# Hand-crank generator for classrooms

## Who needs it and why
- Science teachers, for pupils of 9 to 14. A battery hides where electricity comes from.
- We want a hand-held generator with a turning handle, a small lamp and two terminals. Pupils must be able to follow the whole path from hand to lamp by eye.

## What it must do
- Take the school-stock screw lamp: 6.3 V, 0.3 A, E10 cap to IEC 60061. Reach 6 V across it at no more than 200 turns a minute.
- Give at least 5 V DC unloaded at 120 turns a minute.
- Need no more than 6 N at the handle with the lamp at 6 V.
- With the lamp out, feed outside circuits through bare wire, crocodile clips or fork terminals for 4 mm screws.
- Turn its own handle when a 6 V supply is connected.
- Lamp changed without tools; case opened by a technician with one screwdriver.

## What pupils will do to it
- Crank both ways, in bursts of a few minutes.
- Short the terminals and crank at 200 turns a minute.
- Lean on the handle: 100 N across it, or 50 N toward the case.
- Knock it off a desk, 0.75 m onto a hard floor.

## Limits
- Storage slot, handle down: 190 x 120 x 55 mm.
- Mass with lamp: 200 g.
- Room for the holding hand: at least 25 mm between the part it holds and the turning handle.
- Dry rooms, 10 to 35 °C.

## Business
- 50,000 a year. Factory cost at most 7 euros.
- We make teaching apparatus. We have machining, sheet-metal, moulding and electronics assembly, and regular suppliers of castings, extrusions, springs, headed parts, plating, printing, motors and catalogue hardware.

**Design reasoning**

## From turns of the hand to volts at the lamp

1. **Generator: a stock brushed DC motor.** It gives direct current and also runs from a supply, so one machine does both jobs. An alternator would need a rectifier, which blocks the motor demonstration. A winding of our own would not suit 7 euros. I take a 370-frame motor, 24.4 mm across and 30.8 mm long, rated 12 V at 6,300 rpm with 9 ohm inside. That is 1.9 V per 1,000 rpm.

2. **Speed-up: 28 to 1.** The lamp needs 6 V plus 0.3 A x 9 ohm = 8.7 V, or about 4,570 rpm. At 200 turns a minute that takes at least 23 to 1. More ratio means a heavier handle, so I stop at 28, which reaches 6 V at about 165 turns a minute.

3. **Two spur stages.** One stage with an 11-tooth, module 0.5 pinion needs a wheel 154 mm across, too large for the slot whichever way it lies. I use 38:8 and then 65:11. Both pairs have 19 mm centres, so the motor lies in line with the crank and the barrel stays round.

## Which way the handle points

4. **Crank at the rear, in line with the barrel.** With the crank on the side, the motor and its shaft take 45 mm across the case and the walls 4.4 mm. The crank and knob stand out another 48 mm. That is 97 mm against 55. At the rear, the same length lies along the 190 mm side.

5. **A grip below the barrel.** The holding hand must resist the crank's torque. A grip at right angles gives it a lever; a round barrel would rely on friction. The grip is about 40 mm thick at its top because the 33.4 mm wheel turns inside it. Its rear face is 32 mm from the crank arm.

6. **Throw: 63.5 mm.** Lighting the lamp takes an estimated 0.25 N m with friction, or 4 N at the knob.

## Surviving a short circuit and a leaning hand

7. **Teeth.** At 200 turns a minute the motor makes 10.7 V, which drives 1.2 A through a short. With friction I design for 0.85 N m at the crank. On the crank gear's 14.3 mm base radius that is 60 N. The second mesh carries only about 12 N, so the modules are 0.8 and 0.5. The 8-tooth pinion sees an estimated 37 MPa at its roots, too much for unfilled nylon. The stepped gear is therefore 30% glass-filled PA6, and its two mates are acetal. A clutch would limit the torque but adds parts and cost, so I leave it out.

8. **Shaft: 5 mm steel.** A 100 N lean at mid-knob acts 34 mm beyond the middle of the outer bearing. That gives 3,380 N mm, or 275 MPa, against a yield of about 400 MPa for drawn bar. A 4 mm shaft would see 540 MPa. At the knob's end, 51.5 mm out, the same lean gives 420 MPa. That is about the yield and leaves no margin, so the shaft must be thicker or of stronger steel.

9. **Bearings: moulded PA6.** Ball bearings cost more and 200 turns a minute doesn't need them. Running the shaft straight in the case would put the seam through the bore. An oblong collar locks each bearing in a slot across the seam.

10. **Crank: 30% glass-filled PA6, moulded over the shaft.** A knurl carries the torque and a groove stops it pulling off. The leaning hand puts an estimated 45 MPa in the arm.

11. **Crank gear on a cross pin.** A press fit in acetal relaxes with time. A 2 mm pin lies in a groove in the gear's face instead, at about 14 MPa.

12. **Motor held at both ends.** Screws through the front bulkhead are awkward because the bulkhead is split by the seam. A spacer has two pegs in the motor's M3 holes and a flatted spigot in the bulkhead, so the motor drops in sideways and cannot turn.

## A case that shows the works

13. **Two clear polycarbonate shells, 2.2 mm thick.** Acrylic is as clear but more brittle in a fall. Ribs open toward the seam take the motor, axle and bearings.

14. **Five identical screws, all from one side.** Welding would save them but shut the technician out. Two sit above and below the shaft, close to the bearings that push the shells apart.

15. **Lamp.** A bought E10 socket sits in a clear seat keyed into the nose wall. A 15 mm guard would leave about 7 mm of globe standing out. In a fall on the nose the glass would land first, and broken glass can cut a pupil. The guard is therefore 25 mm long and ends 3 mm past the globe. An opening in each side, 18 mm wide at the mouth, lets finger and thumb reach the globe. Both openings widen outward, so they need no side pins in the tool.

16. **Terminals.** Two M4 brass posts, 18 mm apart, have square necks, so they don't turn with their caps. They are wired in parallel with the lamp.

## Making 50,000 a year

- **Shells, lamp seat, gears, bearings, spacer, knob and caps:** injection moulded. The shells have 0.6° of draft on ribs and bosses, polished tools and a side pin for the square post hole.
- **Crank:** moulded with the shaft standing in the tool; hollow and ribbed on the case side.
- **Shaft:** turned from bright bar without a shoulder, cross-drilled, zinc plated.
- **Post screws:** cold headed, thread rolled, nickel plated.
- **Bought:** motor, socket, lamp, wire, solder tags, threaded inserts, dowels, washers, E-clip, screws and nuts.

## Putting it together

1. Fit a post screw, tag, spring washer and nut to each shell.
2. Put the spacer on the motor and press on the pinion.
3. Slide the bearings, thrust washers and crank gear onto the shaft from its free end. Insert the pin, draw the gear over it and snap on the E-clip.
4. Put the axle and its washers in the stepped gear.
5. Lay the gear train in the near shell, rolling the teeth into mesh. Grease with silicone, which doesn't craze the case.
6. Wire the socket, add its seat and lay both in. Solder the remaining wires.
7. Close the case and drive five screws.
8. Fit the knob, caps and lamp.

## Check against the brief

- **6 V at the lamp by 200 turns a minute:** met by calculation, at about 165.
- **5 V unloaded at 120:** met by calculation, 6.4 V.
- **6 N at the handle:** to be tested; estimate 4 N.
- **E10 lamp, changed without tools:** no screw has to come out; whether fingers grip the globe well enough through the guard's openings is to be tested.
- **Wire, clips and forks:** met; a clip grips the bare thread with the cap off. The posts take no 4 mm plugs.
- **Turns its handle from 6 V:** to be tested; about 112 turns a minute before friction.
- **One screwdriver:** met, five screws. One terminal's wire still ties the halves together.
- **Cranking both ways:** met; nothing stops the crank.
- **Bursts and short circuits:** to be tested. Without a clutch, long cranking into a short wears the first mesh. It also puts about 13 W of heat into a 4 W motor, whose temperature I must still work out. A resettable fuse would limit both, but isn't in the model yet.
- **Leaning, 100 N and 50 N:** to be tested once the shaft is strengthened; shaft and arm are calculated above, but the arm not yet for a lean at the knob's end.
- **0.75 m fall:** to be tested. On its nose, the guard lands first, 3 mm ahead of the globe. If the guard breaks or the jolt cracks the globe, the glass can still cut a pupil; the guard's 1.7 mm wall must then grow, or the globe get a clear cover.
- **Storage slot:** met, 171 x 108 x 49 mm.
- **200 g:** to be weighed; estimate 178 g.
- **25 mm for the hand:** met, 32 mm from grip to arm. A large adult hand nearly fills it.
- **Path visible:** met, though ribs as thick as the wall, and up to 2.7 mm at the root, may leave sink marks unless thinned, and the gears' gate scars show.
- **Dry rooms:** met; there are no seals, and 10 to 35 °C is mild for these plastics.
- **7 euros:** not costed. The stock motor, moulded bearings and absence of a clutch serve it.

Two more trade-offs remain. Under load the running play opens the backlash from 0.1 mm to an estimated 0.3 mm in the first mesh and 0.2 mm in the second. At 200 turns a minute the lamp gets about 7.7 V, which shortens its life. That stays open: the buyer must accept it, or the ratio come down toward 23 to 1.

design.py (build123d, millimetres) builds the pieces and their assembly, and ends with product, the parts list, where each made piece names the folder of its shop programs. Its other words: bodies: what moves as one, the first standing still; joins: how the copies of a body hold; joints: a tree, each at 0 in the pose drawn; holds_by: the pair that keeps a setting, or hand, or load; stops: copies that meet at the end of a range; couples: gears, screws, belts and cables; cables: drawn only; order: each copy with the way it comes from, and how far; show: about six seconds of the product at work; stands: false if it is held, hung or bolted down; comes_out: pulls right out; yearly: how many are made in a year; spec: the ratings, loads, sizes and flows of such a product; aside: pushed off its place meanwhile. Part 1 of 2:

FILE: design.py
"""Hand crank generator: two spur stages spin a DC motor in a clear pistol-grip case."""
from collections import namedtuple
from functools import cache
from math import acos, cos, degrees, pi, radians, tan

from build123d import *


# In the case, x runs from the nose to the crank and z up from the shaft.
# Round pieces are built along their own z.
DRAFT, FULL_DRAFT = 0.6, 1
SLOPE = tan(radians(DRAFT))
RUN, GEAR_RUN, SLIP, PRESS = 0.2, 0.1, 0.1, 0.05  # fits, on the diameter
END_GAP = 0.15  # beside a face that must not bind

# Case
AXIS_Z = 83
CASE_L, CROWN_R, BELLY_R, WALL = 98, 305, 24.6, 2.2
EDGE_R, INNER_EDGE_R = 2, 0.6
GRIP_X, GRIP_W, GRIP_TAPER, GRIP_TOP, GRIP_R, BLEND_R = 54.5, 33.4, 2.4, -5, 3.5, 12
GRIP_T, GRIP_FLARE = 43.4, 4.9  # thickest at the top, to clear the stepped gear
LIP_T, LIP_H = 1, 1.2  # the lip that locates the shells
LAMP_Z, GUARD_L, GUARD_ROOT_R, GUARD_MOUTH_R, GUARD_WALL = 7, 25, 12, 12.7, 1.7  # ends 3 mm past the globe
FINGER_D, FINGER_TAPER = 6, 45  # a cone, widening from the seam, opens each side of the guard for a finger
POST_Y, POST_Z = 9, -10
BOSSES = [(13, 0), (87, 14), (87, -14), (GRIP_X, -33.5), (GRIP_X, -69.5)]
CASE_SCREW_D, CASE_SCREW_L = 2.6, 12  # thread-forming, from the far side
NEAR_BOSS_D, PILOT_D, PILOT_LEAD, PILOT_DEPTHS = 6.4, 2.3, 1, [20.5, 14.5, 14.5, 16.5, 14]
FAR_BOSS_D, HEAD_HOLE, BOSS_FLOOR = 8, 5.4, 2.2  # sunk screw seats

# Motor, 370 frame
MOTOR_X, MOTOR_D, MOTOR_L, END_CAP_T = 52, 24.4, 30.8, 1.2
MOTOR_REAR = MOTOR_X - MOTOR_L
NOTCH_W, NOTCH_L, NOTCH_TURN, CRIMP_W = 5.2, 2.8, 15, 2.4
TAG_Z, TAG_W, TAG_L, TAG_T = 9.3, 2, 5, 0.4
ROTOR_D, ROTOR_L, ROTOR_FLAT, ROTOR_FLAT_L = 2, 12, 1.5, 8  # D-cut shaft
MOTOR_BOSS_D, FRONT_BOSS_L, REAR_BOSS_L = 6.4, 1.7, 2.2  # round bearing bosses
FIXING_PITCH, FIXING_CORE, FIXING_L = 17, 2.5, 2.5  # the frame's two M3 holes in the front face
SPACER_D, SPACER_T, SPIGOT_D = 14, 2, 10
SPACER_EAR_W, PEG_L, SPIGOT_FLATS = 5, 2, 8.4  # pegs in those holes and flats in the bulkhead key the motor

# Gears: 38:8, then 65:11, so 120 rpm at the crank gives 3370 rpm and 6.4 V unloaded.
# The wheels' tips are long, so that the teeth stay in mesh with all play taken up
Teeth = namedtuple("Teeth", "module count shift tip_r")
CRANK_WHEEL, STEP_PINION = Teeth(0.8, 38, 0.15, 16.4), Teeth(0.8, 8, 0.7, 4.35)
STEP_WHEEL, MOTOR_PINION = Teeth(0.5, 65, -0.5, 16.7), Teeth(0.5, 11, 0.5, 3.45)
FIRST_RATIO, SECOND_RATIO = CRANK_WHEEL.count / STEP_PINION.count, STEP_WHEEL.count / MOTOR_PINION.count
PRESSURE_ANGLE, BACKLASH = 20, 0.1
AXLE_Z = -STEP_WHEEL.module * (STEP_WHEEL.count + MOTOR_PINION.count) / 2
PINION_X, PINION_L = 57.2, 7.8
PINION_BORE_L = MOTOR_X + ROTOR_L - PINION_X  # blind: the pinion is pressed on until it bottoms
STEP_X, STEP_L, WHEEL_T, STEP_PINION_L = 61.6, 11.6, 2, 7.2
STEP_HUB_D, STEP_HUB_L, STEP_TAIL_D, STEP_TAIL_TAPER = 5, 1, 4.2, 5
STEP_BEAD_D, STEP_BEAD_H = 3.2, 0.15  # a narrow thrust face rubs less on its washer
STEP_LAND = 8  # the straight length of the bore, centred under the crank gear
SHIM_T, SHIM_GAP = 0.3, 0.25  # a steel washer at each end of the stepped gear
AXLE_D, AXLE_L = 2, 22
GEAR_X, GEAR_T, GEAR_HUB_D, GEAR_HUB_L = 66.8, 5, 8.4, 5.8
GEAR_WEB, GEAR_RIM_D = 2, 24.5  # cored on both faces
PIN_X, PIN_D, PIN_L, PIN_HOLE, PIN_WALL = 69.1, 2, 12, 2.05, 1.6  # cross pin and its groove

# Shaft and bearings
SHAFT_D, SHAFT_X, SHAFT_L, CHAMFER = 5, 66.1, 45.2, 0.3  # bright bar h9; the moulded bores take the play
BEARING_D, BEARING_L, BEARING_BORE = 8, 7.6, SHAFT_D + GEAR_RUN
COLLAR_T, COLLAR_H, COLLAR_W = 2.2, 9, 12  # the collar keys the bearing in its slot
SLOT_W = COLLAR_T + SLIP + END_GAP
WASHER_X, WASHER_T = GEAR_X + GEAR_HUB_L, 1
BEARING_XS = [WASHER_X + 2 * WASHER_T + SLIP + BEARING_L / 2, CASE_L - WALL - SLOT_W / 2]
CLIP_X = BEARING_XS[0] + BEARING_L / 2 + SLIP
CLIP_D, CLIP_T, GROOVE_D, GROOVE_W = 9, 0.7, 4, 0.75  # DIN 6799 size 4
DRIVE_L, KNURL_L = 12.5, 7  # the crank is moulded over this end, on a knurl
ANCHOR_AT, ANCHOR_W = SHAFT_L - 3.5, 1.5  # a groove beyond the knurl keeps the crank on

# Crank and knob
CRANK_X, THROW = SHAFT_X + SHAFT_L - DRIVE_L, 63.5
FLANGE_R, FLANGE_T, COVE_R, HUB_R, HUB_TAPER, HUB_L = 17.6, 4.3, 10, 10, 4, 17.8
ARM_TOP, ARM_ROOT_W, ARM_TAPER, EYE_D = 11.5, 13.5, 2, 14.5
HUB_EDGE_R, ARM_EDGE_R, KNOB_EDGE_R = 1.2, 0.5, 1.2
CRANK_WALL, CRANK_RIB, CROSS_RIB_AT, HUB_RIBS, HUB_POCKET_L = 1.8, 1.2, 32, 6, 7  # coring
RECESS_D, HUB_FLOOR, HUB_BOSS_D = 14, 2, 10  # hub
EYE_BOSS_D, EYE_HOLLOW_D, EYE_HOLLOW_L = 9, 11.8, 4.2  # eye
NUT_POCKET, LOCK_RING_D, LOCK_NUT_H, THIN_WASHER_T = 4.6, 5.2, 4, 0.5  # ISO 10511 M3 nut and washers
KNOB_L, KNOB_R, KNOB_WAIST_R, KNOB_END_R, KNOB_NOSE_L = 35.5, 7.3, 6.9, 5.6, 10
PIVOT_D, PIVOT_L, PIVOT_TIP_D, PIVOT_TIP_L = 9.4, 22.4, 5.5, 2.8  # the arm's post, inside the knob
KNOB_SCREW_D, KNOB_SCREW_L, KNOB_RECESS_D = 3, 30, 8  # M3, 0.3 Nm on the post's tip
KNOB_FLOAT = 0.6  # end play between arm and washer

# Lamp; the cap and socket are E10 to IEC 60061
E10_D, E10_PITCH = 9.5, 1.81
SEAT_X, SEAT_L, SEAT_D, SEAT_NECK_D, SEAT_TAIL_BORE = -6, 14.8, 14, 12.8, 8.4
SEAT_COLLAR_T, SEAT_KEY_W = 1.2, 3  # collar and keys in the nose wall
SOCKET_X, SOCKET_D, SOCKET_L, SOCKET_FLOOR = -7.6, 10.5, 10.5, 0.5
SEAT_BORE, SEAT_DEPTH = SOCKET_D + END_GAP, SOCKET_X + SOCKET_L - SEAT_X
INSULATOR_D, INSULATOR_T, INSULATOR_NECK_D = 8, 1.8, 6
CONTACT_AT, CONTACT_D, CONTACT_T, CONTACT_L, RIVET_D = 9.3, 4, 0.6, 4.5, 2  # centre contact
SHELL_TAG_R, SOCKET_EAR_R, SOCKET_EAR_W = 4.3, 8, 4  # solder tag, and two ears that lie behind the nose wall
BULB_L, BULB_CAP_L, BULB_FOOT_L, GLOBE_D, GLOBE_NECK_D = 23.5, 14.5, 2.5, 10.4, 8.6
GLASS_T, FILAMENT_H, FILAMENT_W, FILAMENT_T = 0.5, 5, 2.6, 0.3

# Binding posts, M4
NUT_M4, NUT_M3 = (4, 7, 2), (3, 5.5, 2.4)  # thread, across flats, height of the hexagon
POST_D, POST_L, POST_PITCH, POST_X = 4, 11, 0.7, POST_Y * SLOPE
POST_HEAD_D, POST_HEAD_H, POST_RIM_H = 7.6, 2.2, 0.5
POST_NECK_D, POST_NECK_L = 5.1, 2  # a square neck, over its corners: it keys the post in the nose wall
POST_BLANK_D = POST_D - 0.65 * POST_PITCH  # the shank, where the rolled thread runs out
NUT_X = POST_X - THIN_WASHER_T  # 0.4 Nm on a spring washer, which follows the wall as it settles
INSERT_X = NUT_X - NUT_M4[2]
CAP_L, CAP_NECK_D, CAP_NECK_L, CAP_CORE_D = 12, 8, 4.8, 9.2
CAP_D, CAP_RIBS, CAP_RIB_W, CAP_RIB_L = 10.4, 8, 1.8, 6.5
INSERT_D, INSERT_L, INSERT_HEAD_D, INSERT_HEAD_T = 5, 6, 7, 0.5  # its brass head clamps the lead on the nut
CAP_HOLE_L, CAP_DISH_D, CAP_DISH_L = 7.5, 6, 3  # blind hole and sunk end
CAP_X = INSERT_X - INSERT_HEAD_T
LUG_T, LUG_D, LUG_HOLE, LUG_W, LUG_H = 0.4, 8.5, 5.3, 3.4, 8.5  # an M5 tag, whose hole passes the square neck
LUG_FLAT, LUG_BEND_R, LUG_TIP_R, SOLDER_D = 4.6, 0.5, 1.4, 2.8
WIRE_D = 1.3

# Ribs, as thick as the wall and trimmed by it: (x of the nose side, lowest z, highest z)
BULKHEAD_X = MOTOR_X + SPACER_T + 2 * END_GAP
AXLE_X, MOUNT_X = BULKHEAD_X + WALL + RUN, STEP_X - SHIM_T - SHIM_GAP - WALL
CRADLE_H, SEAT_H, MOUNT_H, WEB_T = 7.8, 8.5, 4, 1.4
RIBS = [
    (MOTOR_REAR - RUN - WALL, -CRADLE_H, CRADLE_H),  # motor cradle
    (BULKHEAD_X, -BELLY_R, BELLY_R),  # bulkhead
    (MOUNT_X, AXLE_Z - MOUNT_H, AXLE_Z + MOUNT_H),  # front axle seat
    (STEP_X + STEP_L + SHIM_T + SHIM_GAP, -BELLY_R, AXLE_Z + MOUNT_H + 0.5),  # rear axle seat
    (AXLE_X + AXLE_L + RUN, -BELLY_R, AXLE_Z + MOUNT_H / 2),  # axle stop
    (BEARING_XS[0] + SLOT_W / 2, -SEAT_H, SEAT_H),  # bearing seats
    *[(x - SLOT_W / 2 - WALL, -SEAT_H, SEAT_H) for x in BEARING_XS],
]
# Webs that tie two ribs together: (x, z) of their middles
WEBS = [(x, side * (COLLAR_H + RUN + WEB_T) / 2) for x in BEARING_XS for side in (1, -1)]
WEBS += [((BULKHEAD_X + WALL + MOUNT_X) / 2, AXLE_Z + side * (MOUNT_H - WEB_T / 2)) for side in (1, -1)]

ON_BASE = (Align.CENTER, Align.CENTER, Align.MIN)
ON_EDGE = (Align.CENTER, Align.MIN)
FROM_AXIS = (Align.MIN, Align.CENTER)
BOSS_PLACES = [Plane.ZX.location * Pos(z, x) for x, z in BOSSES]


def drafted(d, z0, z1, grow=False, angle=DRAFT):
    """A round boss or core, d across at z0, that narrows (or grows) by the draft toward z1."""
    high = abs(z1 - z0)
    with BuildPart() as cone:
        with Locations(Plane((0, 0, z0), x_dir=(1, 0, 0), z_dir=(0, 0, z1 - z0))):
            Cone(d / 2, d / 2 + high * tan(radians(angle if grow else -angle)), high, align=ON_BASE)
    return cone.part


def rod(d, z0, z1):
    with BuildPart() as cylinder:
        with Locations((0, 0, z0)):
            Cylinder(d / 2, z1 - z0, align=ON_BASE)
    return cylinder.part


def ring_core(inner_d, outer_d, z0, z1):
    """A ring-shaped hollow, open at z0, with draft on both walls."""
    with BuildPart() as core:
        add(drafted(outer_d, z0, z1, angle=FULL_DRAFT))
        add(drafted(inner_d, z0, z1, grow=True, angle=FULL_DRAFT), mode=Mode.SUBTRACT)
    return core.part


def flared(plan, depth, angle=DRAFT):
    """A rib or core that thickens by the draft from its plan at z = 0."""
    with BuildPart() as prism:
        extrude(plan, depth, dir=(0, 0, 1))
        draft(prism.faces().filter_by(Axis.Z, reverse=True), Plane.XY, -angle)
    return prism.part


def gear_outline(gear, mate):
    """Involute teeth, one of them on +x, with roots that clear the mate's tips."""
    module, teeth, shift, tip_r = gear
    angle, pitch_r = radians(PRESSURE_ANGLE), module * teeth / 2
    base_r = pitch_r * cos(angle)
    root_r = -AXLE_Z - mate.tip_r - module / 4
    thick = module * (pi / 2 + 2 * shift * tan(angle)) - BACKLASH / 2
    fillet_r = root_r + module / 4  # the root is rounded below the mate's tips
    start_r = max(base_r, fillet_r)

    def flank(r, side, tooth):
        roll = acos(min(base_r / r, 1))
        half = thick / (2 * pitch_r) + tan(angle) - angle - tan(roll) + roll
        return Vector(r, 0).rotate(Axis.Z, tooth * 360 / teeth + side * degrees(half))

    with BuildSketch() as outline:
        with BuildLine():
            for k in range(teeth):
                for side in (-1, 1):
                    ThreePointArc(*[flank(r, side, k) for r in (start_r, (start_r + tip_r) / 2, tip_r)])
                    if start_r > fillet_r:
                        Line(flank(fillet_r, side, k), flank(start_r, side, k))
                RadiusArc(flank(tip_r, -1, k), flank(tip_r, 1, k), -tip_r)
                root = Vector(root_r, 0).rotate(Axis.Z, (k + 0.5) * 360 / teeth)
                ThreePointArc(flank(fillet_r, 1, k), root, flank(fillet_r, -1, k + 1))
        make_face()
    return outline.sketch


def post_neck(play=0):
    """The square under a post's head; with play, its hole."""
    with BuildSketch() as neck:
        Circle((POST_NECK_D + play) / 2)
        Rectangle(POST_D + play, POST_D + play, mode=Mode.INTERSECT)
    return neck.sketch


def rotor_end(press=0):
    """The D-cut end of the motor's shaft; less the press, the pinion's bore."""
    with BuildSketch() as end:
        Circle((ROTOR_D - press) / 2)
        with Locations((ROTOR_FLAT - ROTOR_D / 2, 0)):
            Rectangle(ROTOR_D, ROTOR_D, align=FROM_AXIS, mode=Mode.SUBTRACT)
    return end.sketch


@cache
def case_form(inset):
    """Half of barrel and grip, on the +y side, so far inside the outer skin.
    Both are drawn oversize by the blend radius; offsetting them back blends them."""
    foot, high = -AXIS_Z - BLEND_R, AXIS_Z + BLEND_R + GRIP_TOP
    with BuildPart() as form:
        with BuildSketch(Plane.XZ):
            with Locations((GRIP_X, foot)):
                Trapezoid(GRIP_W + 2 * BLEND_R, high, 90 - GRIP_TAPER, align=ON_EDGE)
        extrude(amount=BELLY_R + BLEND_R, both=True)
        draft(form.faces().filter_by(Axis.Y, reverse=True), Plane.ZX, FULL_DRAFT)
        with BuildSketch(Plane.YZ):
            Trapezoid(GRIP_T + 2 * BLEND_R, 2 * AXIS_Z, 90 + GRIP_FLARE, align=(Align.CENTER, Align.MAX))
        extrude(amount=CASE_L, mode=Mode.INTERSECT)
        fillet(form.edges().sort_by(SortBy.LENGTH)[-4:], GRIP_R + BLEND_R)
        with BuildSketch(Plane.XZ):
            with BuildLine():
                crown = CenterArc((CASE_L / 2, BELLY_R - CROWN_R), CROWN_R + BLEND_R, 78, 24)
                Polyline(crown @ 1, ((crown @ 1).X, 0), ((crown @ 0).X, 0), crown @ 0)
            make_face()
        revolve(axis=Axis.X)
        offset(amount=-BLEND_R - inset)
        with BuildSketch():
            with Locations((CASE_L / 2, 0)):
                Trapezoid(CASE_L - 2 * inset, 2 * BELLY_R, 90 - DRAFT, align=ON_EDGE)
        extrude(amount=2 * AXIS_Z, both=True, mode=Mode.INTERSECT)
        ends = [form.faces().sort_by(Axis.X)[0], form.faces().sort_by(Axis.X)[-1], form.faces().sort_by(Axis.Z)[0]]
        fillet([e for end in ends for e in end.edges() if e.center().Y > SLIP], INNER_EDGE_R if inset else EDGE_R)
    return form.part


def seam_band(play):
    """The lip round the inside of the seam; with play, the rebate that takes it."""
    outer, inner = (case_form(inset).faces().sort_by(Axis.Y)[0] for inset in (WALL - LIP_T - play, WALL + play))
    with BuildPart() as band:
        with BuildSketch(Plane.XZ):
            add(Plane.XZ.to_local_coords(outer))
            add(Plane.XZ.to_local_coords(inner), mode=Mode.SUBTRACT)
            with Locations((0, LAMP_Z), (CASE_L, 0)):  # gaps for the lamp seat and the bearing
                Rectangle(4 * WALL, SEAT_D + WALL - 2 * play, mode=Mode.SUBTRACT)
        extrude(amount=LIP_H + 2 * play, dir=(0, -1, 0))
    return band.part


def half_shell(boss_d):
    """What both shells share: wall, bulb guard, ribs, bosses, seats and the post hole."""
    with BuildSketch() as plan:
        for x, low, high in RIBS:
            with Locations(((low + high) / 2, x + WALL / 2)):
                Rectangle(high - low, WALL)
        with Locations([(z, x) for x, z in WEBS]):
            Rectangle(WEB_T, 2 * WALL)
    with BuildPart() as room:
        add(case_form(WALL))
        for rib in plan.faces():
            add(Plane.ZX * flared(rib, BELLY_R), mode=Mode.SUBTRACT)
        with Locations(BOSS_PLACES):
            add(drafted(boss_d, 0, BELLY_R, grow=True), mode=Mode.SUBTRACT)
    with BuildPart() as guard:
        with BuildSketch(Plane.XZ.shift_origin((0, 0, LAMP_Z))):
            outside = [(-GUARD_L, GUARD_MOUTH_R), (0, GUARD_ROOT_R), (WALL / 2, GUARD_ROOT_R)]
            Polygon(*[(x, r - GUARD_WALL) for x, r in outside], *outside[::-1], align=None)
        revolve(axis=Axis((0, 0, LAMP_Z), (-1, 0, 0)), revolution_arc=180)
        split(bisect_by=Plane((-GUARD_L, 0, 0), z_dir=(1, -SLOPE, 0)))
        finger = drafted(FINGER_D, 0, BELLY_R, grow=True, angle=FINGER_TAPER)
        add(Plane.ZX * Pos(LAMP_Z, -GUARD_L) * finger, mode=Mode.SUBTRACT)
    with BuildPart() as shell:
        add(case_form(0))
        add(guard.part)
        add(room.part, mode=Mode.SUBTRACT)
        with BuildSketch(Plane.YZ):
            with Locations((0, LAMP_Z)):
                Circle((SEAT_NECK_D + END_GAP) / 2)
                Rectangle(SEAT_KEY_W + END_GAP, SEAT_D + RUN)
        extrude(amount=WALL + 1, both=True, mode=Mode.SUBTRACT)
        extrude(Plane.YZ * Pos(POST_Y, POST_Z) * post_neck(END_GAP), WALL + 1, both=True, mode=Mode.SUBTRACT)
        with BuildSketch(Plane.YZ.offset(MOTOR_X)):
            Circle((SPIGOT_D + SLIP) / 2)
            Rectangle(MOTOR_D, SPIGOT_FLATS + SLIP / 2, mode=Mode.INTERSECT)
        extrude(amount=PINION_X - MOTOR_X, mode=Mode.SUBTRACT)
        for z, d, x0, x1 in [
            (0, MOTOR_BOSS_D + SLIP, MOTOR_REAR - WALL - 1, MOTOR_REAR),
            (AXLE_Z, AXLE_D + SLIP / 2, AXLE_X, AXLE_X + AXLE_L),
            (0, BEARING_D + SLIP / 2, WASHER_X, CASE_L + 1),
        ]:
            add(Plane.YZ * Pos(0, z) * rod(d, x0, x1), mode=Mode.SUBTRACT)
    return shell.part


def make_far_shell():
    with BuildPart() as shell:
        add(half_shell(FAR_BOSS_D))
        add(seam_band(0))
        with Locations(BOSS_PLACES):
            add(rod(CASE_SCREW_D + RUN, 0, BOSS_FLOOR), mode=Mode.SUBTRACT)
            add(drafted(HEAD_HOLE, BOSS_FLOOR, BELLY_R, grow=True), mode=Mode.SUBTRACT)
    return shell.part


def make_near_shell():
    with BuildPart() as shell:
        add(half_shell(NEAR_BOSS_D))
        for place, depth in zip(BOSS_PLACES, PILOT_DEPTHS):
            add(place * drafted(PILOT_D, 0, depth), mode=Mode.SUBTRACT)
            add(place * rod(CASE_SCREW_D + RUN, 0, PILOT_LEAD), mode=Mode.SUBTRACT)
        mirror(about=Plane.XZ, mode=Mode.REPLACE)
        add(seam_band(END_GAP), mode=Mode.SUBTRACT)
    return shell.part


def hub_form(inset, length):
    """Flange, cove and boss of the crank's hub, so far inside the outer skin."""
    with BuildPart() as hub:
        with BuildSketch(Plane.XZ):
            with BuildLine():
                cove = RadiusArc((FLANGE_R - inset, FLANGE_T - inset), (HUB_R - inset, ARM_TOP + RUN), COVE_R + inset)
                Polyline(cove @ 1, (HUB_R - inset - (length - ARM_TOP) * tan(radians(HUB_TAPER)), length),
                         (0, length), (0, 0), (FLANGE_R - inset + (SLIP if inset else -SLIP), 0), cove @ 0)
            make_face()
        revolve(axis=Axis.Z)
    return hub.part

def make_crank():
    with BuildSketch() as arm_plan:
        with Locations(Rot(0, 0, -90)):
            Trapezoid(ARM_ROOT_W, THROW, 90 - ARM_TAPER, align=ON_EDGE)
    with BuildSketch() as channel:
        offset(arm_plan.sketch, -CRANK_WALL)
        Circle(FLANGE_R + RUN, mode=Mode.SUBTRACT)
        with Locations((THROW, 0)):
            Circle(EYE_D / 2 + RUN, mode=Mode.SUBTRACT)
        with Locations((FLANGE_R - CRANK_WALL - 1 - HUB_POCKET_L / 2, 0)):
            Rectangle(HUB_POCKET_L, ARM_ROOT_W - 2 * CRANK_WALL - 1)
    with BuildSketch() as rib_plan:
        with PolarLocations(0, HUB_RIBS):
            Rectangle(FLANGE_R, CRANK_RIB, align=FROM_AXIS)
        Rectangle(THROW, CRANK_RIB, align=FROM_AXIS)
        with Locations((CROSS_RIB_AT, 0)):
            Rectangle(CRANK_RIB, ARM_ROOT_W)
    with BuildPart() as hollow:
        add(hub_form(CRANK_WALL, DRIVE_L))
        extrude(channel.sketch, ARM_TOP - CRANK_WALL, taper=DRAFT)
        add(flared(rib_plan.sketch, HUB_L), mode=Mode.SUBTRACT)
        add(drafted(HUB_BOSS_D, 0, HUB_L, grow=True, angle=FULL_DRAFT), mode=Mode.SUBTRACT)
    with BuildPart() as arm:
        extrude(Pos(0, 0, FLANGE_T) * arm_plan.sketch, ARM_TOP - FLANGE_T, taper=FULL_DRAFT)
        add(Location((THROW, 0), 180) * drafted(EYE_D, FLANGE_T, ARM_TOP, angle=FULL_DRAFT))
        fillet(arm.edges().group_by(Axis.Z)[-1].sort_by(Axis.X)[1:], ARM_EDGE_R)
    with BuildPart() as crank:
        add(hub_form(0, HUB_L))
        fillet(crank.edges().sort_by(Axis.Z)[-1], HUB_EDGE_R)
        add(arm.part)
        with Locations((THROW, 0, ARM_TOP)):
            add(drafted(PIVOT_D, 0, PIVOT_L - PIVOT_TIP_L, angle=FULL_DRAFT))
            add(drafted(PIVOT_TIP_D, PIVOT_L - PIVOT_TIP_L, PIVOT_L, angle=FULL_DRAFT))
        add(hollow.part, mode=Mode.SUBTRACT)
        add(Pos(0, 0, SHAFT_X - CRANK_X) * make_crank_shaft(), mode=Mode.SUBTRACT)
        add(drafted(RECESS_D, DRIVE_L + HUB_FLOOR, HUB_L, grow=True), mode=Mode.SUBTRACT)
        with BuildSketch(Pos(THROW, 0, FLANGE_T)):  # pocket for the nut
            RegularPolygon((NUT_M3[1] + RUN + SLIP) / 2, 6, major_radius=False)
        extrude(amount=NUT_POCKET, taper=FULL_DRAFT, mode=Mode.SUBTRACT)
        with Locations((THROW, 0)):
            add(ring_core(EYE_BOSS_D, EYE_HOLLOW_D, FLANGE_T, FLANGE_T + EYE_HOLLOW_L), mode=Mode.SUBTRACT)
            add(drafted(KNOB_SCREW_D + RUN, ARM_TOP + PIVOT_L, FLANGE_T, grow=True, angle=FULL_DRAFT), mode=Mode.SUBTRACT)
    return crank.part


def make_knob():
    with BuildPart() as knob:
        with BuildSketch(Plane.XZ):
            with BuildLine():
                side = Line((KNOB_R, 0), (KNOB_WAIST_R, KNOB_L - KNOB_NOSE_L))
                nose = TangentArc(side @ 1, (KNOB_END_R, KNOB_L), tangent=side % 1)
                Polyline(nose @ 1, (0, KNOB_L), (0, 0), side @ 0)
            make_face()
        revolve(axis=Axis.Z)
        fillet(knob.edges().sort_by(Axis.Z)[-1], KNOB_EDGE_R)
        add(drafted(PIVOT_D + RUN, 0, PIVOT_L - PIVOT_TIP_L + RUN, angle=FULL_DRAFT), mode=Mode.SUBTRACT)
        add(rod(PIVOT_TIP_D + RUN + SLIP, 0, KNOB_L), mode=Mode.SUBTRACT)
        add(drafted(KNOB_RECESS_D, PIVOT_L - KNOB_FLOAT, KNOB_L, grow=True, angle=FULL_DRAFT), mode=Mode.SUBTRACT)
    return knob.part


def make_crank_shaft():
    with BuildPart() as shaft:
        add(rod(SHAFT_D, 0, SHAFT_L))
        chamfer(shaft.edges().sort_by(Axis.Z)[0], CHAMFER)
        for z, width in ((CLIP_X - SHAFT_X, GROOVE_W), (ANCHOR_AT, ANCHOR_W)):
            add(make_ring(GROOVE_D, 2 * SHAFT_D, z, z + width), mode=Mode.SUBTRACT)
        add(Pos(0, 0, PIN_X - SHAFT_X) * Rot(90, 0, 0) * rod(PIN_HOLE, -SHAFT_D, SHAFT_D), mode=Mode.SUBTRACT)
    return shaft.part


def make_bearing():
    with BuildPart() as bearing:
        Cylinder(BEARING_D / 2, BEARING_L)
        with BuildSketch():
            RectangleRounded(COLLAR_H, COLLAR_W, 1)
        extrude(amount=COLLAR_T / 2, both=True)
        Hole(BEARING_BORE / 2)
    return bearing.part


def make_crank_gear():
    with BuildSketch() as recess:
        Circle(GEAR_RIM_D / 2)
        Circle(GEAR_HUB_D / 2, mode=Mode.SUBTRACT)
        RectangleRounded(PIN_D + 2 * PIN_WALL, PIN_L + 2 * PIN_WALL, PIN_WALL, mode=Mode.SUBTRACT)
    with BuildPart() as gear:
        extrude(gear_outline(CRANK_WHEEL, STEP_PINION), GEAR_T)
        for z in (0, (GEAR_T + GEAR_WEB) / 2):
            extrude(Pos(0, 0, z) * recess.sketch, (GEAR_T - GEAR_WEB) / 2, mode=Mode.SUBTRACT)
        add(rod(GEAR_HUB_D, GEAR_T, GEAR_HUB_L))
        add(rod(SHAFT_D + SLIP / 2, 0, GEAR_HUB_L), mode=Mode.SUBTRACT)
        Box(PIN_HOLE, PIN_L + RUN, PIN_X - GEAR_X + PIN_D / 2, align=ON_BASE, mode=Mode.SUBTRACT)
    return gear.part


def make_stepped_gear():
    pinion_end = STEP_HUB_L + WHEEL_T + STEP_PINION_L
    with BuildPart() as gear:
        add(rod(STEP_BEAD_D, 0, STEP_BEAD_H))
        add(drafted(STEP_HUB_D, STEP_HUB_L, STEP_BEAD_H, angle=FULL_DRAFT))
        extrude(Pos(0, 0, STEP_HUB_L) * gear_outline(STEP_WHEEL, MOTOR_PINION), WHEEL_T)
        gap_up = Location((0, 0, STEP_HUB_L + WHEEL_T), 180 / STEP_PINION.count)
        extrude(gap_up * gear_outline(STEP_PINION, CRANK_WHEEL), STEP_PINION_L)
        add(drafted(STEP_TAIL_D, pinion_end, STEP_L, angle=STEP_TAIL_TAPER))
        Hole((AXLE_D + GEAR_RUN) / 2)
        add(drafted(AXLE_D + GEAR_RUN, STEP_L - STEP_LAND, 0, grow=True), mode=Mode.SUBTRACT)
    return gear.part


def make_motor_pinion():
    with BuildPart() as pinion:
        extrude(gear_outline(MOTOR_PINION, STEP_WHEEL), PINION_L)
        extrude(rotor_end(PRESS), PINION_BORE_L, mode=Mode.SUBTRACT)
        Cone(ROTOR_D / 2 + CHAMFER, 0, ROTOR_D / 2 + CHAMFER, align=ON_BASE, mode=Mode.SUBTRACT)  # lead-in
    return pinion.part


def make_motor_spacer():
    with BuildPart() as spacer:
        with BuildSketch():
            Circle(SPACER_D / 2)
            SlotCenterToCenter(FIXING_PITCH, SPACER_EAR_W, rotation=90)
        extrude(amount=SPACER_T)
        with BuildSketch():
            Circle(SPIGOT_D / 2)
            Rectangle(SPIGOT_FLATS, SPIGOT_D, mode=Mode.INTERSECT)
        extrude(amount=BULKHEAD_X + WALL - MOTOR_X - RUN)
        Hole((MOTOR_BOSS_D + SLIP / 2) / 2)
        with GridLocations(0, FIXING_PITCH, 1, 2):
            add(drafted(FIXING_CORE - SLIP, 0, -PEG_L, angle=FULL_DRAFT))
        chamfer(spacer.edges().group_by(Axis.Z)[0], CHAMFER)
    return spacer.part


def make_lamp_seat():
    neck, collar = -SEAT_X - SLIP, WALL + END_GAP - SEAT_X
    with BuildPart() as seat:
        add(rod(SEAT_D, 0, collar + SEAT_COLLAR_T))
        with BuildSketch(Plane.XY.offset(neck)):  # the nose wall lies in this groove, between two keys
            Circle(SEAT_D)
            Rectangle(2 * SEAT_D, SEAT_KEY_W, mode=Mode.SUBTRACT)
        extrude(amount=collar - neck, mode=Mode.SUBTRACT)
        add(rod(SEAT_NECK_D, 0, SEAT_L))
        with BuildSketch():  # room for the socket's solder tags
            Circle(SEAT_TAIL_BORE / 2)
            Rectangle(SHELL_TAG_R + TAG_T, TAG_W + RUN, rotation=180, align=FROM_AXIS)
        extrude(amount=SEAT_L, mode=Mode.SUBTRACT)
        with BuildSketch():  # the socket slips in up to the step; its ears in the slits keep it from turning
            Circle(SEAT_BORE / 2)
            Rectangle(SOCKET_EAR_W + RUN, 2 * SEAT_D)
        extrude(amount=SEAT_DEPTH, mode=Mode.SUBTRACT)
    return seat.part


def make_post_cap():
    with BuildPart() as cap:
        add(drafted(CAP_CORE_D, CAP_NECK_L, CAP_L))
        fillet(cap.edges().sort_by(Axis.Z)[-1], 0.5)
        add(drafted(CAP_NECK_D, CAP_NECK_L, 0))
        with BuildSketch(Plane.XY.offset(CAP_NECK_L)):
            with PolarLocations((CAP_D - CAP_RIB_W) / 2, CAP_RIBS):
                Rectangle(CAP_RIB_W, CAP_RIB_W)
        extrude(amount=CAP_RIB_L, taper=FULL_DRAFT)
        add(drafted(INSERT_D, 0, CAP_HOLE_L), mode=Mode.SUBTRACT)
        add(drafted(CAP_DISH_D, CAP_L, CAP_L - CAP_DISH_L), mode=Mode.SUBTRACT)
    return cap.part


def make_post_screw():
    with BuildPart() as screw:
        with BuildSketch(Plane.XZ):
            with BuildLine():
                dome = TangentArc((0, POST_HEAD_H), (POST_HEAD_D / 2, POST_RIM_H), tangent=(1, 0))
                Polyline(dome @ 1, (POST_HEAD_D / 2, 0), (0, 0), dome @ 0)
            make_face()
        revolve(axis=Axis.Z)
        extrude(post_neck(), -POST_NECK_L)
        add(rod(POST_BLANK_D, -POST_L, 0))
        add(rod(POST_D, -POST_L, -POST_NECK_L - POST_PITCH))
    return screw.part


# Bought parts

def motor_notches():
    """Two tongues of the end cap that lie in notches of the can, each round a crimped tab."""
    with BuildPart() as tongues:
        with BuildSketch(Plane.XY.offset(END_CAP_T)):
            Circle(MOTOR_D / 2)
            Circle(MOTOR_D / 2 - 1, mode=Mode.SUBTRACT)
            Rectangle(NOTCH_W, 2 * MOTOR_D, rotation=NOTCH_TURN, mode=Mode.INTERSECT)
        extrude(amount=NOTCH_L)
        with Locations(Location((0, 0, END_CAP_T + NOTCH_L), NOTCH_TURN)):
            Box(CRIMP_W, 2 * MOTOR_D, NOTCH_L, mode=Mode.SUBTRACT)
    return tongues.part


def make_motor():
    with BuildPart() as can:
        add(rod(MOTOR_D, END_CAP_T, MOTOR_L))
        fillet(can.edges().sort_by(Axis.Z)[-1], 1)
        add(rod(MOTOR_BOSS_D, MOTOR_L, MOTOR_L + FRONT_BOSS_L))
        with GridLocations(0, FIXING_PITCH, 1, 2):  # M3, drawn at the thread's core, which the pegs fit
            add(rod(FIXING_CORE, MOTOR_L - FIXING_L, MOTOR_L), mode=Mode.SUBTRACT)
        add(rod(ROTOR_D + SLIP / 2, END_CAP_T, MOTOR_L + FRONT_BOSS_L), mode=Mode.SUBTRACT)
        add(motor_notches(), mode=Mode.SUBTRACT)
    return can.part


def make_motor_end_cap():
    with BuildPart() as cap:
        add(rod(MOTOR_BOSS_D, -REAR_BOSS_L, 0))
        add(rod(MOTOR_D, 0, END_CAP_T))
        add(motor_notches())
    return cap.part


def make_motor_terminal():
    with BuildPart() as tag:
        Box(TAG_W, TAG_T, TAG_L, align=ON_BASE)
    return tag.part


def make_motor_shaft():
    flat_from = MOTOR_L + ROTOR_L - ROTOR_FLAT_L
    with BuildPart() as shaft:
        add(rod(ROTOR_D, END_CAP_T + SLIP, flat_from))
        extrude(Pos(0, 0, flat_from) * rotor_end(), ROTOR_FLAT_L)
    return shaft.part


def make_lamp_socket():
    # The rolled thread is a helix; its outside is drawn as rings
    root, crest = SOCKET_D / 2 - 0.3, SOCKET_D / 2
    beads = [(r, (k + at) * E10_PITCH) for k in range(5) for r, at in ((root, 0.5), (crest, 0.7), (crest, 1.1), (root, 1.3))]
    with BuildPart() as socket:
        with BuildSketch(Plane.XZ):
            Polygon((0, 0), (crest + 0.3, 0), (root, 0.5), *beads, (root, SOCKET_L), (0, SOCKET_L), align=None)
        revolve(axis=Axis.Z)
        add(rod(E10_D, 0, SOCKET_L - SOCKET_FLOOR), mode=Mode.SUBTRACT)
        add(rod(INSULATOR_NECK_D, 0, SOCKET_L), mode=Mode.SUBTRACT)
        with Locations((-SHELL_TAG_R, 0, SOCKET_L)):
            Box(TAG_T, TAG_W, TAG_L, align=ON_BASE)
        with BuildSketch(Plane.XY.offset(SOCKET_L)):
            Rectangle(SOCKET_EAR_W, 2 * SOCKET_EAR_R)
            Circle(INSULATOR_D / 2, mode=Mode.SUBTRACT)
        extrude(amount=-SOCKET_FLOOR)
    return socket.part


def make_socket_insulator():
    with BuildPart() as insulator:
        add(rod(INSULATOR_NECK_D, CONTACT_AT + CONTACT_T, SOCKET_L))
        add(rod(INSULATOR_D, SOCKET_L, SOCKET_L + INSULATOR_T))
        add(rod(RIVET_D, 0, SOCKET_L + INSULATOR_T), mode=Mode.SUBTRACT)
    return insulator.part


def make_socket_contact():
    with BuildPart() as contact:
        add(rod(CONTACT_D, CONTACT_AT, CONTACT_AT + CONTACT_T))
        add(rod(RIVET_D, CONTACT_AT, CONTACT_AT + CONTACT_L))
        add(rod(CONTACT_D, SOCKET_L + INSULATOR_T, SOCKET_L + INSULATOR_T + CONTACT_T))
    return contact.part


def make_bulb_cap():
    # The foot contact is insulated from the threaded shell; drawn as one solid
    with BuildPart() as cap:
        add(rod(E10_D, 0, BULB_CAP_L))
        chamfer(cap.edges().sort_by(Axis.Z)[0], BULB_FOOT_L)
    return cap.part


def make_bulb():
    with BuildPart() as globe:
        for inset, mode in ((0, Mode.ADD), (GLASS_T, Mode.SUBTRACT)):
            add(rod(GLOBE_NECK_D - 2 * inset, BULB_CAP_L, BULB_L - GLOBE_D / 2), mode=mode)
            with Locations((0, 0, BULB_L - GLOBE_D / 2)):
                Sphere(GLOBE_D / 2 - inset, mode=mode)
        split(bisect_by=Plane.XY.offset(BULB_CAP_L))
    return globe.part


def make_bulb_filament():
    # The coil and its two stems are drawn as one wire
    with BuildPart() as filament:
        with BuildSketch(Plane.YZ.shift_origin((0, 0, BULB_CAP_L))):
            Rectangle(FILAMENT_W, FILAMENT_H, align=ON_EDGE)
            Rectangle(FILAMENT_W - 2 * FILAMENT_T, FILAMENT_H - FILAMENT_T, align=ON_EDGE, mode=Mode.SUBTRACT)
        extrude(amount=FILAMENT_T / 2, both=True)
    return filament.part


def make_pan_screw(d, length, head_d, head_h, point=0):
    with BuildPart() as screw:
        add(rod(head_d, 0, head_h))
        fillet(screw.edges().sort_by(Axis.Z)[-1], head_h / 2)
        add(rod(d, point - length, 0))
        if point:
            with Locations((0, 0, -length)):
                Cone(d / 10, d / 2, point, align=ON_BASE)
        with Locations(Location((0, 0, head_h), 0), Location((0, 0, head_h), 90)):
            Box(d, d / 4, head_h, mode=Mode.SUBTRACT)
    return screw.part


def make_solder_lug():
    leg = LUG_FLAT + LUG_BEND_R
    with BuildPart() as lug:
        with BuildSketch(Plane.XZ) as side:
            Polygon((0, 0), (leg + LUG_T, 0), (leg + LUG_T, LUG_H), (leg, LUG_H), (leg, LUG_T), (0, LUG_T), align=None)
            fillet(side.vertices().sort_by_distance((leg, LUG_T, 0))[0], LUG_BEND_R)
            fillet(side.vertices().sort_by_distance((leg + LUG_T, 0, 0))[0], LUG_BEND_R + LUG_T)
        extrude(amount=LUG_W / 2, both=True)
        fillet(lug.edges().filter_by(Axis.X).group_by(Axis.Z)[-1], LUG_TIP_R)
        add(rod(LUG_D, 0, LUG_T))
        fillet(lug.edges(Select.NEW).filter_by(Axis.Z), LUG_BEND_R)
        add(rod(LUG_HOLE, 0, LUG_T), mode=Mode.SUBTRACT)
        with Locations((leg + LUG_T / 2, 0, LUG_H - LUG_W / 2)):  # the bead of solder in its eye
            Sphere(SOLDER_D / 2, rotation=(0, 90, 0))
    return lug.part


def make_cap_insert():
    # Drawn at the size of the hole that its knurl melts into
    with BuildPart() as insert:
        add(make_ring(POST_D, INSERT_HEAD_D, 0, INSERT_HEAD_T))
        add(make_ring(POST_D, INSERT_D, INSERT_HEAD_T, INSERT_L))
    return insert.part


def make_nut(d, flats, height):
    with BuildPart() as nut:
        with BuildSketch():
            RegularPolygon(flats / 2, 6, major_radius=False)
            Circle(d / 2, mode=Mode.SUBTRACT)
        extrude(amount=height)
    return nut.part


def make_lock_nut():
    with BuildPart() as nut:
        add(make_nut(*NUT_M3))
        add(make_ring(NUT_M3[0], LOCK_RING_D, NUT_M3[2], LOCK_NUT_H))
    return nut.part


def make_ring(bore, d, z0, z1):
    with BuildPart() as ring:
        add(rod(d, z0, z1))
        add(rod(bore, z0, z1), mode=Mode.SUBTRACT)
    return ring.part


def make_dowel(d, length):
    with BuildPart() as dowel:
        add(rod(d, 0, length))
        chamfer(dowel.edges().filter_by(GeomType.CIRCLE), d / 10)
    return dowel.part


def make_e_clip():
    with BuildPart() as clip:
        with BuildSketch():
            Circle(CLIP_D / 2)
            Circle(GROOVE_D / 2, mode=Mode.SUBTRACT)
            Rectangle(CLIP_D, 0.85 * GROOVE_D, align=FROM_AXIS, mode=Mode.SUBTRACT)
        extrude(amount=CLIP_T)
    return clip.part


def at(x, y=0, z=0):
    return [x, y, AXIS_Z + z]


def rearward(x, y=0, z=0):
    """Lays a piece's z toward the crank, and its x downward."""
    return Location(at(x, y, z), (0, 90, 0))


def forward(x, y=0, z=0):
    return Location(at(x, y, z), (0, -90, 0))


LUG_X = POST_X + WALL
KNOB_X, PIVOT_END_X = CRANK_X + ARM_TOP + KNOB_FLOAT / 2, CRANK_X + ARM_TOP + PIVOT_L
BULB_X = SOCKET_X + CONTACT_AT
POSTS = (-POST_Y, POST_Y)

if __name__ == "__main__":
    bearing, cap, lug, terminal = make_bearing(), make_post_cap(), make_solder_lug(), make_motor_terminal()
    case_screw = make_pan_screw(CASE_SCREW_D, CASE_SCREW_L, 4.9, 2.2, point=2.1)
    post_screw, post_nut = make_post_screw(), make_nut(*NUT_M4)
    insert, washer = make_cap_insert(), make_ring(5.3, 10, 0, WASHER_T)
    shim, spring_washer = make_ring(2.2, 5, 0, SHIM_T), make_ring(4.3, 9, 0, THIN_WASHER_T)

    assembly = Compound(children=[
        Location(at(0)) * make_near_shell(),  # Near shell-1
        Location(at(0)) * make_far_shell(),  # Far shell-1
        *[Location(at(x, BOSS_FLOOR, z), (-90, 0, 0)) * case_screw for x, z in BOSSES],  # Case screw
        rearward(MOTOR_REAR) * make_motor(),  # Motor-1
        rearward(MOTOR_REAR) * make_motor_end_cap(),  # Motor end cap-1
        *[forward(MOTOR_REAR, 0, z) * terminal for z in (TAG_Z, -TAG_Z)],  # Motor terminal
        rearward(MOTOR_REAR) * make_motor_shaft(),  # Motor shaft-1
        rearward(MOTOR_X) * make_motor_spacer(),  # Motor spacer-1
        rearward(PINION_X) * make_motor_pinion(),  # Motor pinion-1
        rearward(STEP_X, 0, AXLE_Z) * make_stepped_gear(),  # Stepped gear-1
        rearward(AXLE_X, 0, AXLE_Z) * make_dowel(AXLE_D, AXLE_L),  # Gear axle-1
        *[rearward(x, 0, AXLE_Z) * shim for x in (STEP_X - SHIM_T, STEP_X + STEP_L)],  # Axle washer
        rearward(GEAR_X) * make_crank_gear(),  # Crank gear-1
        rearward(SHAFT_X) * make_crank_shaft(),  # Crank shaft-1
        Location(at(PIN_X, PIN_L / 2), (90, 0, 0)) * make_dowel(PIN_D, PIN_L),  # Drive pin-1
        *[rearward(WASHER_X + k * WASHER_T) * washer for k in range(2)],  # Thrust washer
        *[rearward(x) * bearing for x in BEARING_XS],  # Bearing
        rearward(CLIP_X) * make_e_clip(),  # E-clip-1
        rearward(CRANK_X) * make_crank(),  # Crank-1
        rearward(KNOB_X, 0, -THROW) * make_knob(),  # Knob-1
        rearward(PIVOT_END_X, 0, -THROW) * make_ring(3.2, 7, 0, THIN_WASHER_T),  # Knob washer-1
        rearward(PIVOT_END_X + THIN_WASHER_T, 0, -THROW) * make_pan_screw(KNOB_SCREW_D, KNOB_SCREW_L, 5.6, 2.4),  # Knob screw-1
        forward(CRANK_X + FLANGE_T + NUT_POCKET, 0, -THROW) * make_lock_nut(),  # Knob nut-1
        rearward(SEAT_X, 0, LAMP_Z) * make_lamp_seat(),  # Lamp seat-1
        rearward(SOCKET_X, 0, LAMP_Z) * make_lamp_socket(),  # Lamp socket-1
        rearward(SOCKET_X, 0, LAMP_Z) * make_socket_insulator(),  # Socket insulator-1
        rearward(SOCKET_X, 0, LAMP_Z) * make_socket_contact(),  # Socket contact-1
        forward(BULB_X, 0, LAMP_Z) * make_bulb_cap(),  # Bulb cap-1
        forward(BULB_X, 0, LAMP_Z) * make_bulb(),  # Bulb-1
        forward(BULB_X, 0, LAMP_Z) * make_bulb_filament(),  # Bulb filament-1
        *[rearward(LUG_X, y, POST_Z) * Rot(0, 0, turn) * lug for y, turn in zip(POSTS, (90, -90))],  # Solder lug
        *[rearward(LUG_X + LUG_T, y, POST_Z) * post_screw for y in POSTS],  # Post screw
        *[forward(POST_X, y, POST_Z) * spring_washer for y in POSTS],  # Post lock washer
        *[forward(NUT_X, y, POST_Z) * post_nut for y in POSTS],  # Post nut
        *[forward(INSERT_X, y, POST_Z) * insert for y in POSTS],  # Cap insert
        forward(CAP_X, -POST_Y, POST_Z) * cap,  # Black cap-1
        forward(CAP_X, POST_Y, POST_Z) * cap,  # Red cap-1
    ])


def copies(name, count):
    return [f"{name}-{k + 1}" for k in range(count)]


def wire(colour, *points):
    return {"d": WIRE_D, "finish": colour, "through": [["case", at(*place), way] for place, way in points]}


def put(names, way, travel):
    return {"put": names, "from": way, "travel": travel}


def post_steps(k, out):
    """The screw, with its lug on it, goes through the nose wall from inside."""
    return [{"group": f"post {k}", "steps": [{"put": [f"Solder lug-{k}"]}, put([f"Post screw-{k}"], REAR, 25)]},
            {"put": [f"@post {k}"], "path": [[POST_L, 0, 0], [0, out, 0]]},
            put([f"Post lock washer-{k}"], NOSE, 20),
            put([f"Post nut-{k}"], NOSE, 20)]


REAR, NOSE, FAR, UP, DOWN = [1, 0, 0], [-1, 0, 0], [0, 1, 0], [0, 0, 1], [0, 0, -1]
GREEN, CREAM, RED, BLUE = "#0b8468 plastic", "#e2d6bf plastic", "#c0304a plastic", "#3c58b4 plastic"
MOTOR = "DC motor 370, 12 V 4 W, 6300 rpm, 9 ohm, 2 mm D-cut shaft, 2 x M3 at 17"
SOCKET = "E10 lamp holder with solder tags and two fixing ears, 75 V"
BULB = "bulb E10 6.3 V 0.3 A 1.9 W"  # gets 4.2 V at 120 crank rpm, and 6.2 V at 165
BULB_PARTS = ["Bulb cap-1", "Bulb-1", "Bulb filament-1"]
MOTOR_PARTS = ["Motor-1", "Motor end cap-1", *copies("Motor terminal", 2), "Motor shaft-1"]
TAG_X, LUG_TIP_X = MOTOR_REAR - TAG_L, LUG_X + LUG_H
LUG_Y = POST_Y - LUG_FLAT - LUG_BEND_R - LUG_T / 2

product = {
    "name": "Hand crank generator",
    "yearly": 50000,
    "pieces": {
        "Near shell": {"folder": "near_shell", "material": "PC", "finish": "clear"},
        "Far shell": {"folder": "far_shell", "material": "PC", "finish": "clear"},
        "Lamp seat": {"folder": "lamp_seat", "material": "PC", "finish": "clear"},
        "Crank": {"folder": "crank", "material": "PA6-GF30", "finish": GREEN},  # a leaning hand puts 45 MPa in the arm
        "Knob": {"folder": "knob", "material": "ABS", "finish": GREEN},
        "Black cap": {"folder": "post_cap", "material": "ABS", "finish": "black plastic"},
        "Red cap": {"folder": "post_cap", "material": "ABS", "finish": "#dc1f26 plastic"},
        "Crank gear": {"folder": "crank_gear", "material": "acetal (POM)", "finish": CREAM},
        # Shorted posts put 37 MPa in the roots of its small pinion, too much for unfilled nylon
        "Stepped gear": {"folder": "stepped_gear", "material": "PA6-GF30", "finish": CREAM},
        "Motor pinion": {"folder": "motor_pinion", "material": "acetal (POM)", "finish": CREAM},
        "Motor spacer": {"folder": "motor_spacer", "material": "PA6", "finish": CREAM},
        "Bearing": {"folder": "bearing", "material": "PA6", "finish": "black plastic"},
        "Crank shaft": {"folder": "crank_shaft", "material": "free-cutting steel 11SMnPb30", "finish": "zinc steel"},
        "Post screw": {"folder": "post_screw", "material": "brass C260", "finish": "nickel", "threads": [
            {"male": True, "d": POST_D, "pitch": POST_PITCH, "from": [0, 0, -POST_NECK_L - POST_PITCH], "to": [0, 0, -POST_L]}]},
        "Motor": {"bought": MOTOR, "material": "steel", "finish": "zinc steel", "grams": 44},
        "Motor end cap": {"bought": MOTOR, "material": "PA6", "finish": "black plastic", "grams": 2},
        "Motor terminal": {"bought": MOTOR, "material": "brass", "finish": "tin", "grams": 0.03},
        "Motor shaft": {"bought": MOTOR, "material": "steel", "finish": "steel", "grams": 1},
        "Lamp socket": {"bought": SOCKET, "material": "brass", "finish": "brass", "grams": 1.2, "threads": [
            {"male": False, "d": E10_D, "pitch": E10_PITCH, "from": [0, 0, 0], "to": [0, 0, CONTACT_AT]}]},
        "Socket insulator": {"bought": SOCKET, "material": "bakelite", "finish": "#8a3040 plastic", "grams": 0.2},
        "Socket contact": {"bought": SOCKET, "material": "brass", "finish": "tin", "grams": 0.2},
        "Bulb": {"bought": BULB, "material": "glass", "finish": "clear", "grams": 0.6},
        "Bulb filament": {"bought": BULB, "material": "steel", "finish": "blackened steel", "grams": 0.01},
        "Bulb cap": {"bought": BULB, "material": "brass", "finish": "nickel", "grams": 1, "threads": [
            {"male": True, "d": E10_D, "pitch": E10_PITCH, "from": [0, 0, BULB_FOOT_L], "to": [0, 0, SOCKET_L]}]},
        "Case screw": {"bought": f"TAPPING {CASE_SCREW_D}x{CASE_SCREW_L}"},
        "Gear axle": {"bought": f"hardened dowel pin ISO 8734 {AXLE_D} x {AXLE_L}", "material": "bearing steel 100Cr6", "finish": "steel"},
        "Axle washer": {"bought": "ISO7089 M2"},
        "Drive pin": {"bought": f"ISO2338 {PIN_D}x{PIN_L}"},
        "Thrust washer": {"bought": "ISO7089 M5"},
        "E-clip": {"bought": f"DIN6799 {GROOVE_D}"},
        "Knob screw": {"bought": f"ISO7045 M{KNOB_SCREW_D}x{KNOB_SCREW_L}"},
        "Knob washer": {"bought": "ISO7089 M3"},
        "Knob nut": {"bought": "ISO10511 M3"},
        "Solder lug": {"bought": "ring solder tag M5, tinned brass", "material": "brass", "finish": "tin", "grams": 0.2},
        "Post lock washer": {"bought": f"DIN137 M{POST_D}"},
        "Post nut": {"bought": f"ISO4035 M{POST_D}"},
        "Cap insert": {"bought": "headed heat-set insert M4 x 6, knurl 5.4 for a hole of 5", "material": "brass", "finish": "nickel",
                       "threads": [{"male": False, "d": POST_D, "pitch": POST_PITCH, "from": [0, 0, 0], "to": [0, 0, INSERT_L]}]},
    },
    "bodies": {
        "case": ["Near shell-1", "Far shell-1"],
        "crank": ["Crank shaft-1", "Crank gear-1", "Drive pin-1", *copies("Thrust washer", 2), "E-clip-1",
                  "Crank-1", "Knob washer-1", "Knob screw-1", "Knob nut-1"],
        "knob": ["Knob-1"],
        "stepped gear": ["Stepped gear-1"],
        "rotor": ["Motor shaft-1", "Motor pinion-1"],
        "black cap": ["Black cap-1", "Cap insert-1"],
        "red cap": ["Red cap-1", "Cap insert-2"],
        "bulb": BULB_PARTS,
    },
    "joins": [
        ["Motor pinion-1", "Motor shaft-1", "press"],  # the flat drives it
        ["Crank-1", "Crank shaft-1", "overmould"],
        ["Cap insert-1", "Black cap-1", "press"],  # knurled and heat-set
        ["Cap insert-2", "Red cap-1", "press"],  # knurled and heat-set
    ],
    "joints": [
        {"name": "crank", "type": "hinge", "on": "case", "moves": "crank", "at": at(CLIP_X), "axis": REAR, "holds_by": "hand"},
        {"name": "knob", "type": "hinge", "on": "crank", "moves": "knob", "at": at(KNOB_X, 0, -THROW), "axis": REAR},
        {"name": "stepped gear", "type": "hinge", "on": "case", "moves": "stepped gear", "at": at(GEAR_X, 0, AXLE_Z), "axis": REAR},
        {"name": "rotor", "type": "hinge", "on": "case", "moves": "rotor", "at": at(MOTOR_X), "axis": REAR},
        *[{"name": name, "type": "screw", "on": "case", "moves": name, "at": at(INSERT_X, y, POST_Z), "axis": NOSE,
           "pitch": POST_PITCH, "range": [0, 3240], "comes_out": True} for name, y in zip(("black cap", "red cap"), POSTS)],
        {"name": "bulb", "type": "screw", "on": "case", "moves": "bulb", "at": at(SOCKET_X, 0, LAMP_Z), "axis": NOSE,
         "pitch": E10_PITCH, "range": [0, 1800], "comes_out": True},
    ],
    "stops": [
        {"joint": "black cap", "at": 0, "between": ["Cap insert-1", "Post nut-1"]},
        {"joint": "red cap", "at": 0, "between": ["Cap insert-2", "Post nut-2"]},
        {"joint": "bulb", "at": 0, "between": ["Bulb cap-1", "Socket contact-1"]},
    ],
    "couples": [
        {"follows": "stepped gear", "drive": "crank", "ratio": -FIRST_RATIO, "between": ["Stepped gear-1", "Crank gear-1"]},
        {"follows": "rotor", "drive": "stepped gear", "ratio": -SECOND_RATIO, "between": ["Motor pinion-1", "Stepped gear-1"]},
    ],
    # Bulb and posts lie in parallel: blue to the socket's shell and the black post, red to the centre contact and the red post
    "cables": [
        wire(BLUE, ((TAG_X + 1, 0, TAG_Z), UP), ((19, -1, 16.5), [0, 1, 2]), ((17, 3, 18), [-2, 1, -1]),
             ((12, 2, 13), [-2, -1, -2]), ((SOCKET_X + SOCKET_L + TAG_L, 0, LAMP_Z + SHELL_TAG_R - TAG_T), NOSE)),
        wire(BLUE, ((TAG_X + 1, 0, TAG_Z), [0, -1, 0]), ((17.4, -7, 2), DOWN), ((15.5, -7, -6), [-1, 0, -1.5]),
             ((LUG_TIP_X, -LUG_Y, POST_Z), [-2, 1, -1])),
        wire(RED, ((TAG_X, 0, -TAG_Z), [-1, 1, 0.5]), ((9, 7.5, -5.5), [-1, 0.5, 1]), ((7.5, 8.5, 1), UP),
             ((10.5, 4, LAMP_Z), [0, -1, 0]), ((SOCKET_X + CONTACT_AT + CONTACT_L, 0, LAMP_Z), NOSE)),
        wire(RED, ((TAG_X, 0, -TAG_Z), [1, 1, -1]), ((22, 3, -13.5), [2, 0, -1]), ((28, 4, -17), DOWN),
             ((22, 4, -19), [-2, 0, 0.7]), ((LUG_TIP_X, LUG_Y, POST_Z), [-1, 0, 0.7])),
    ],
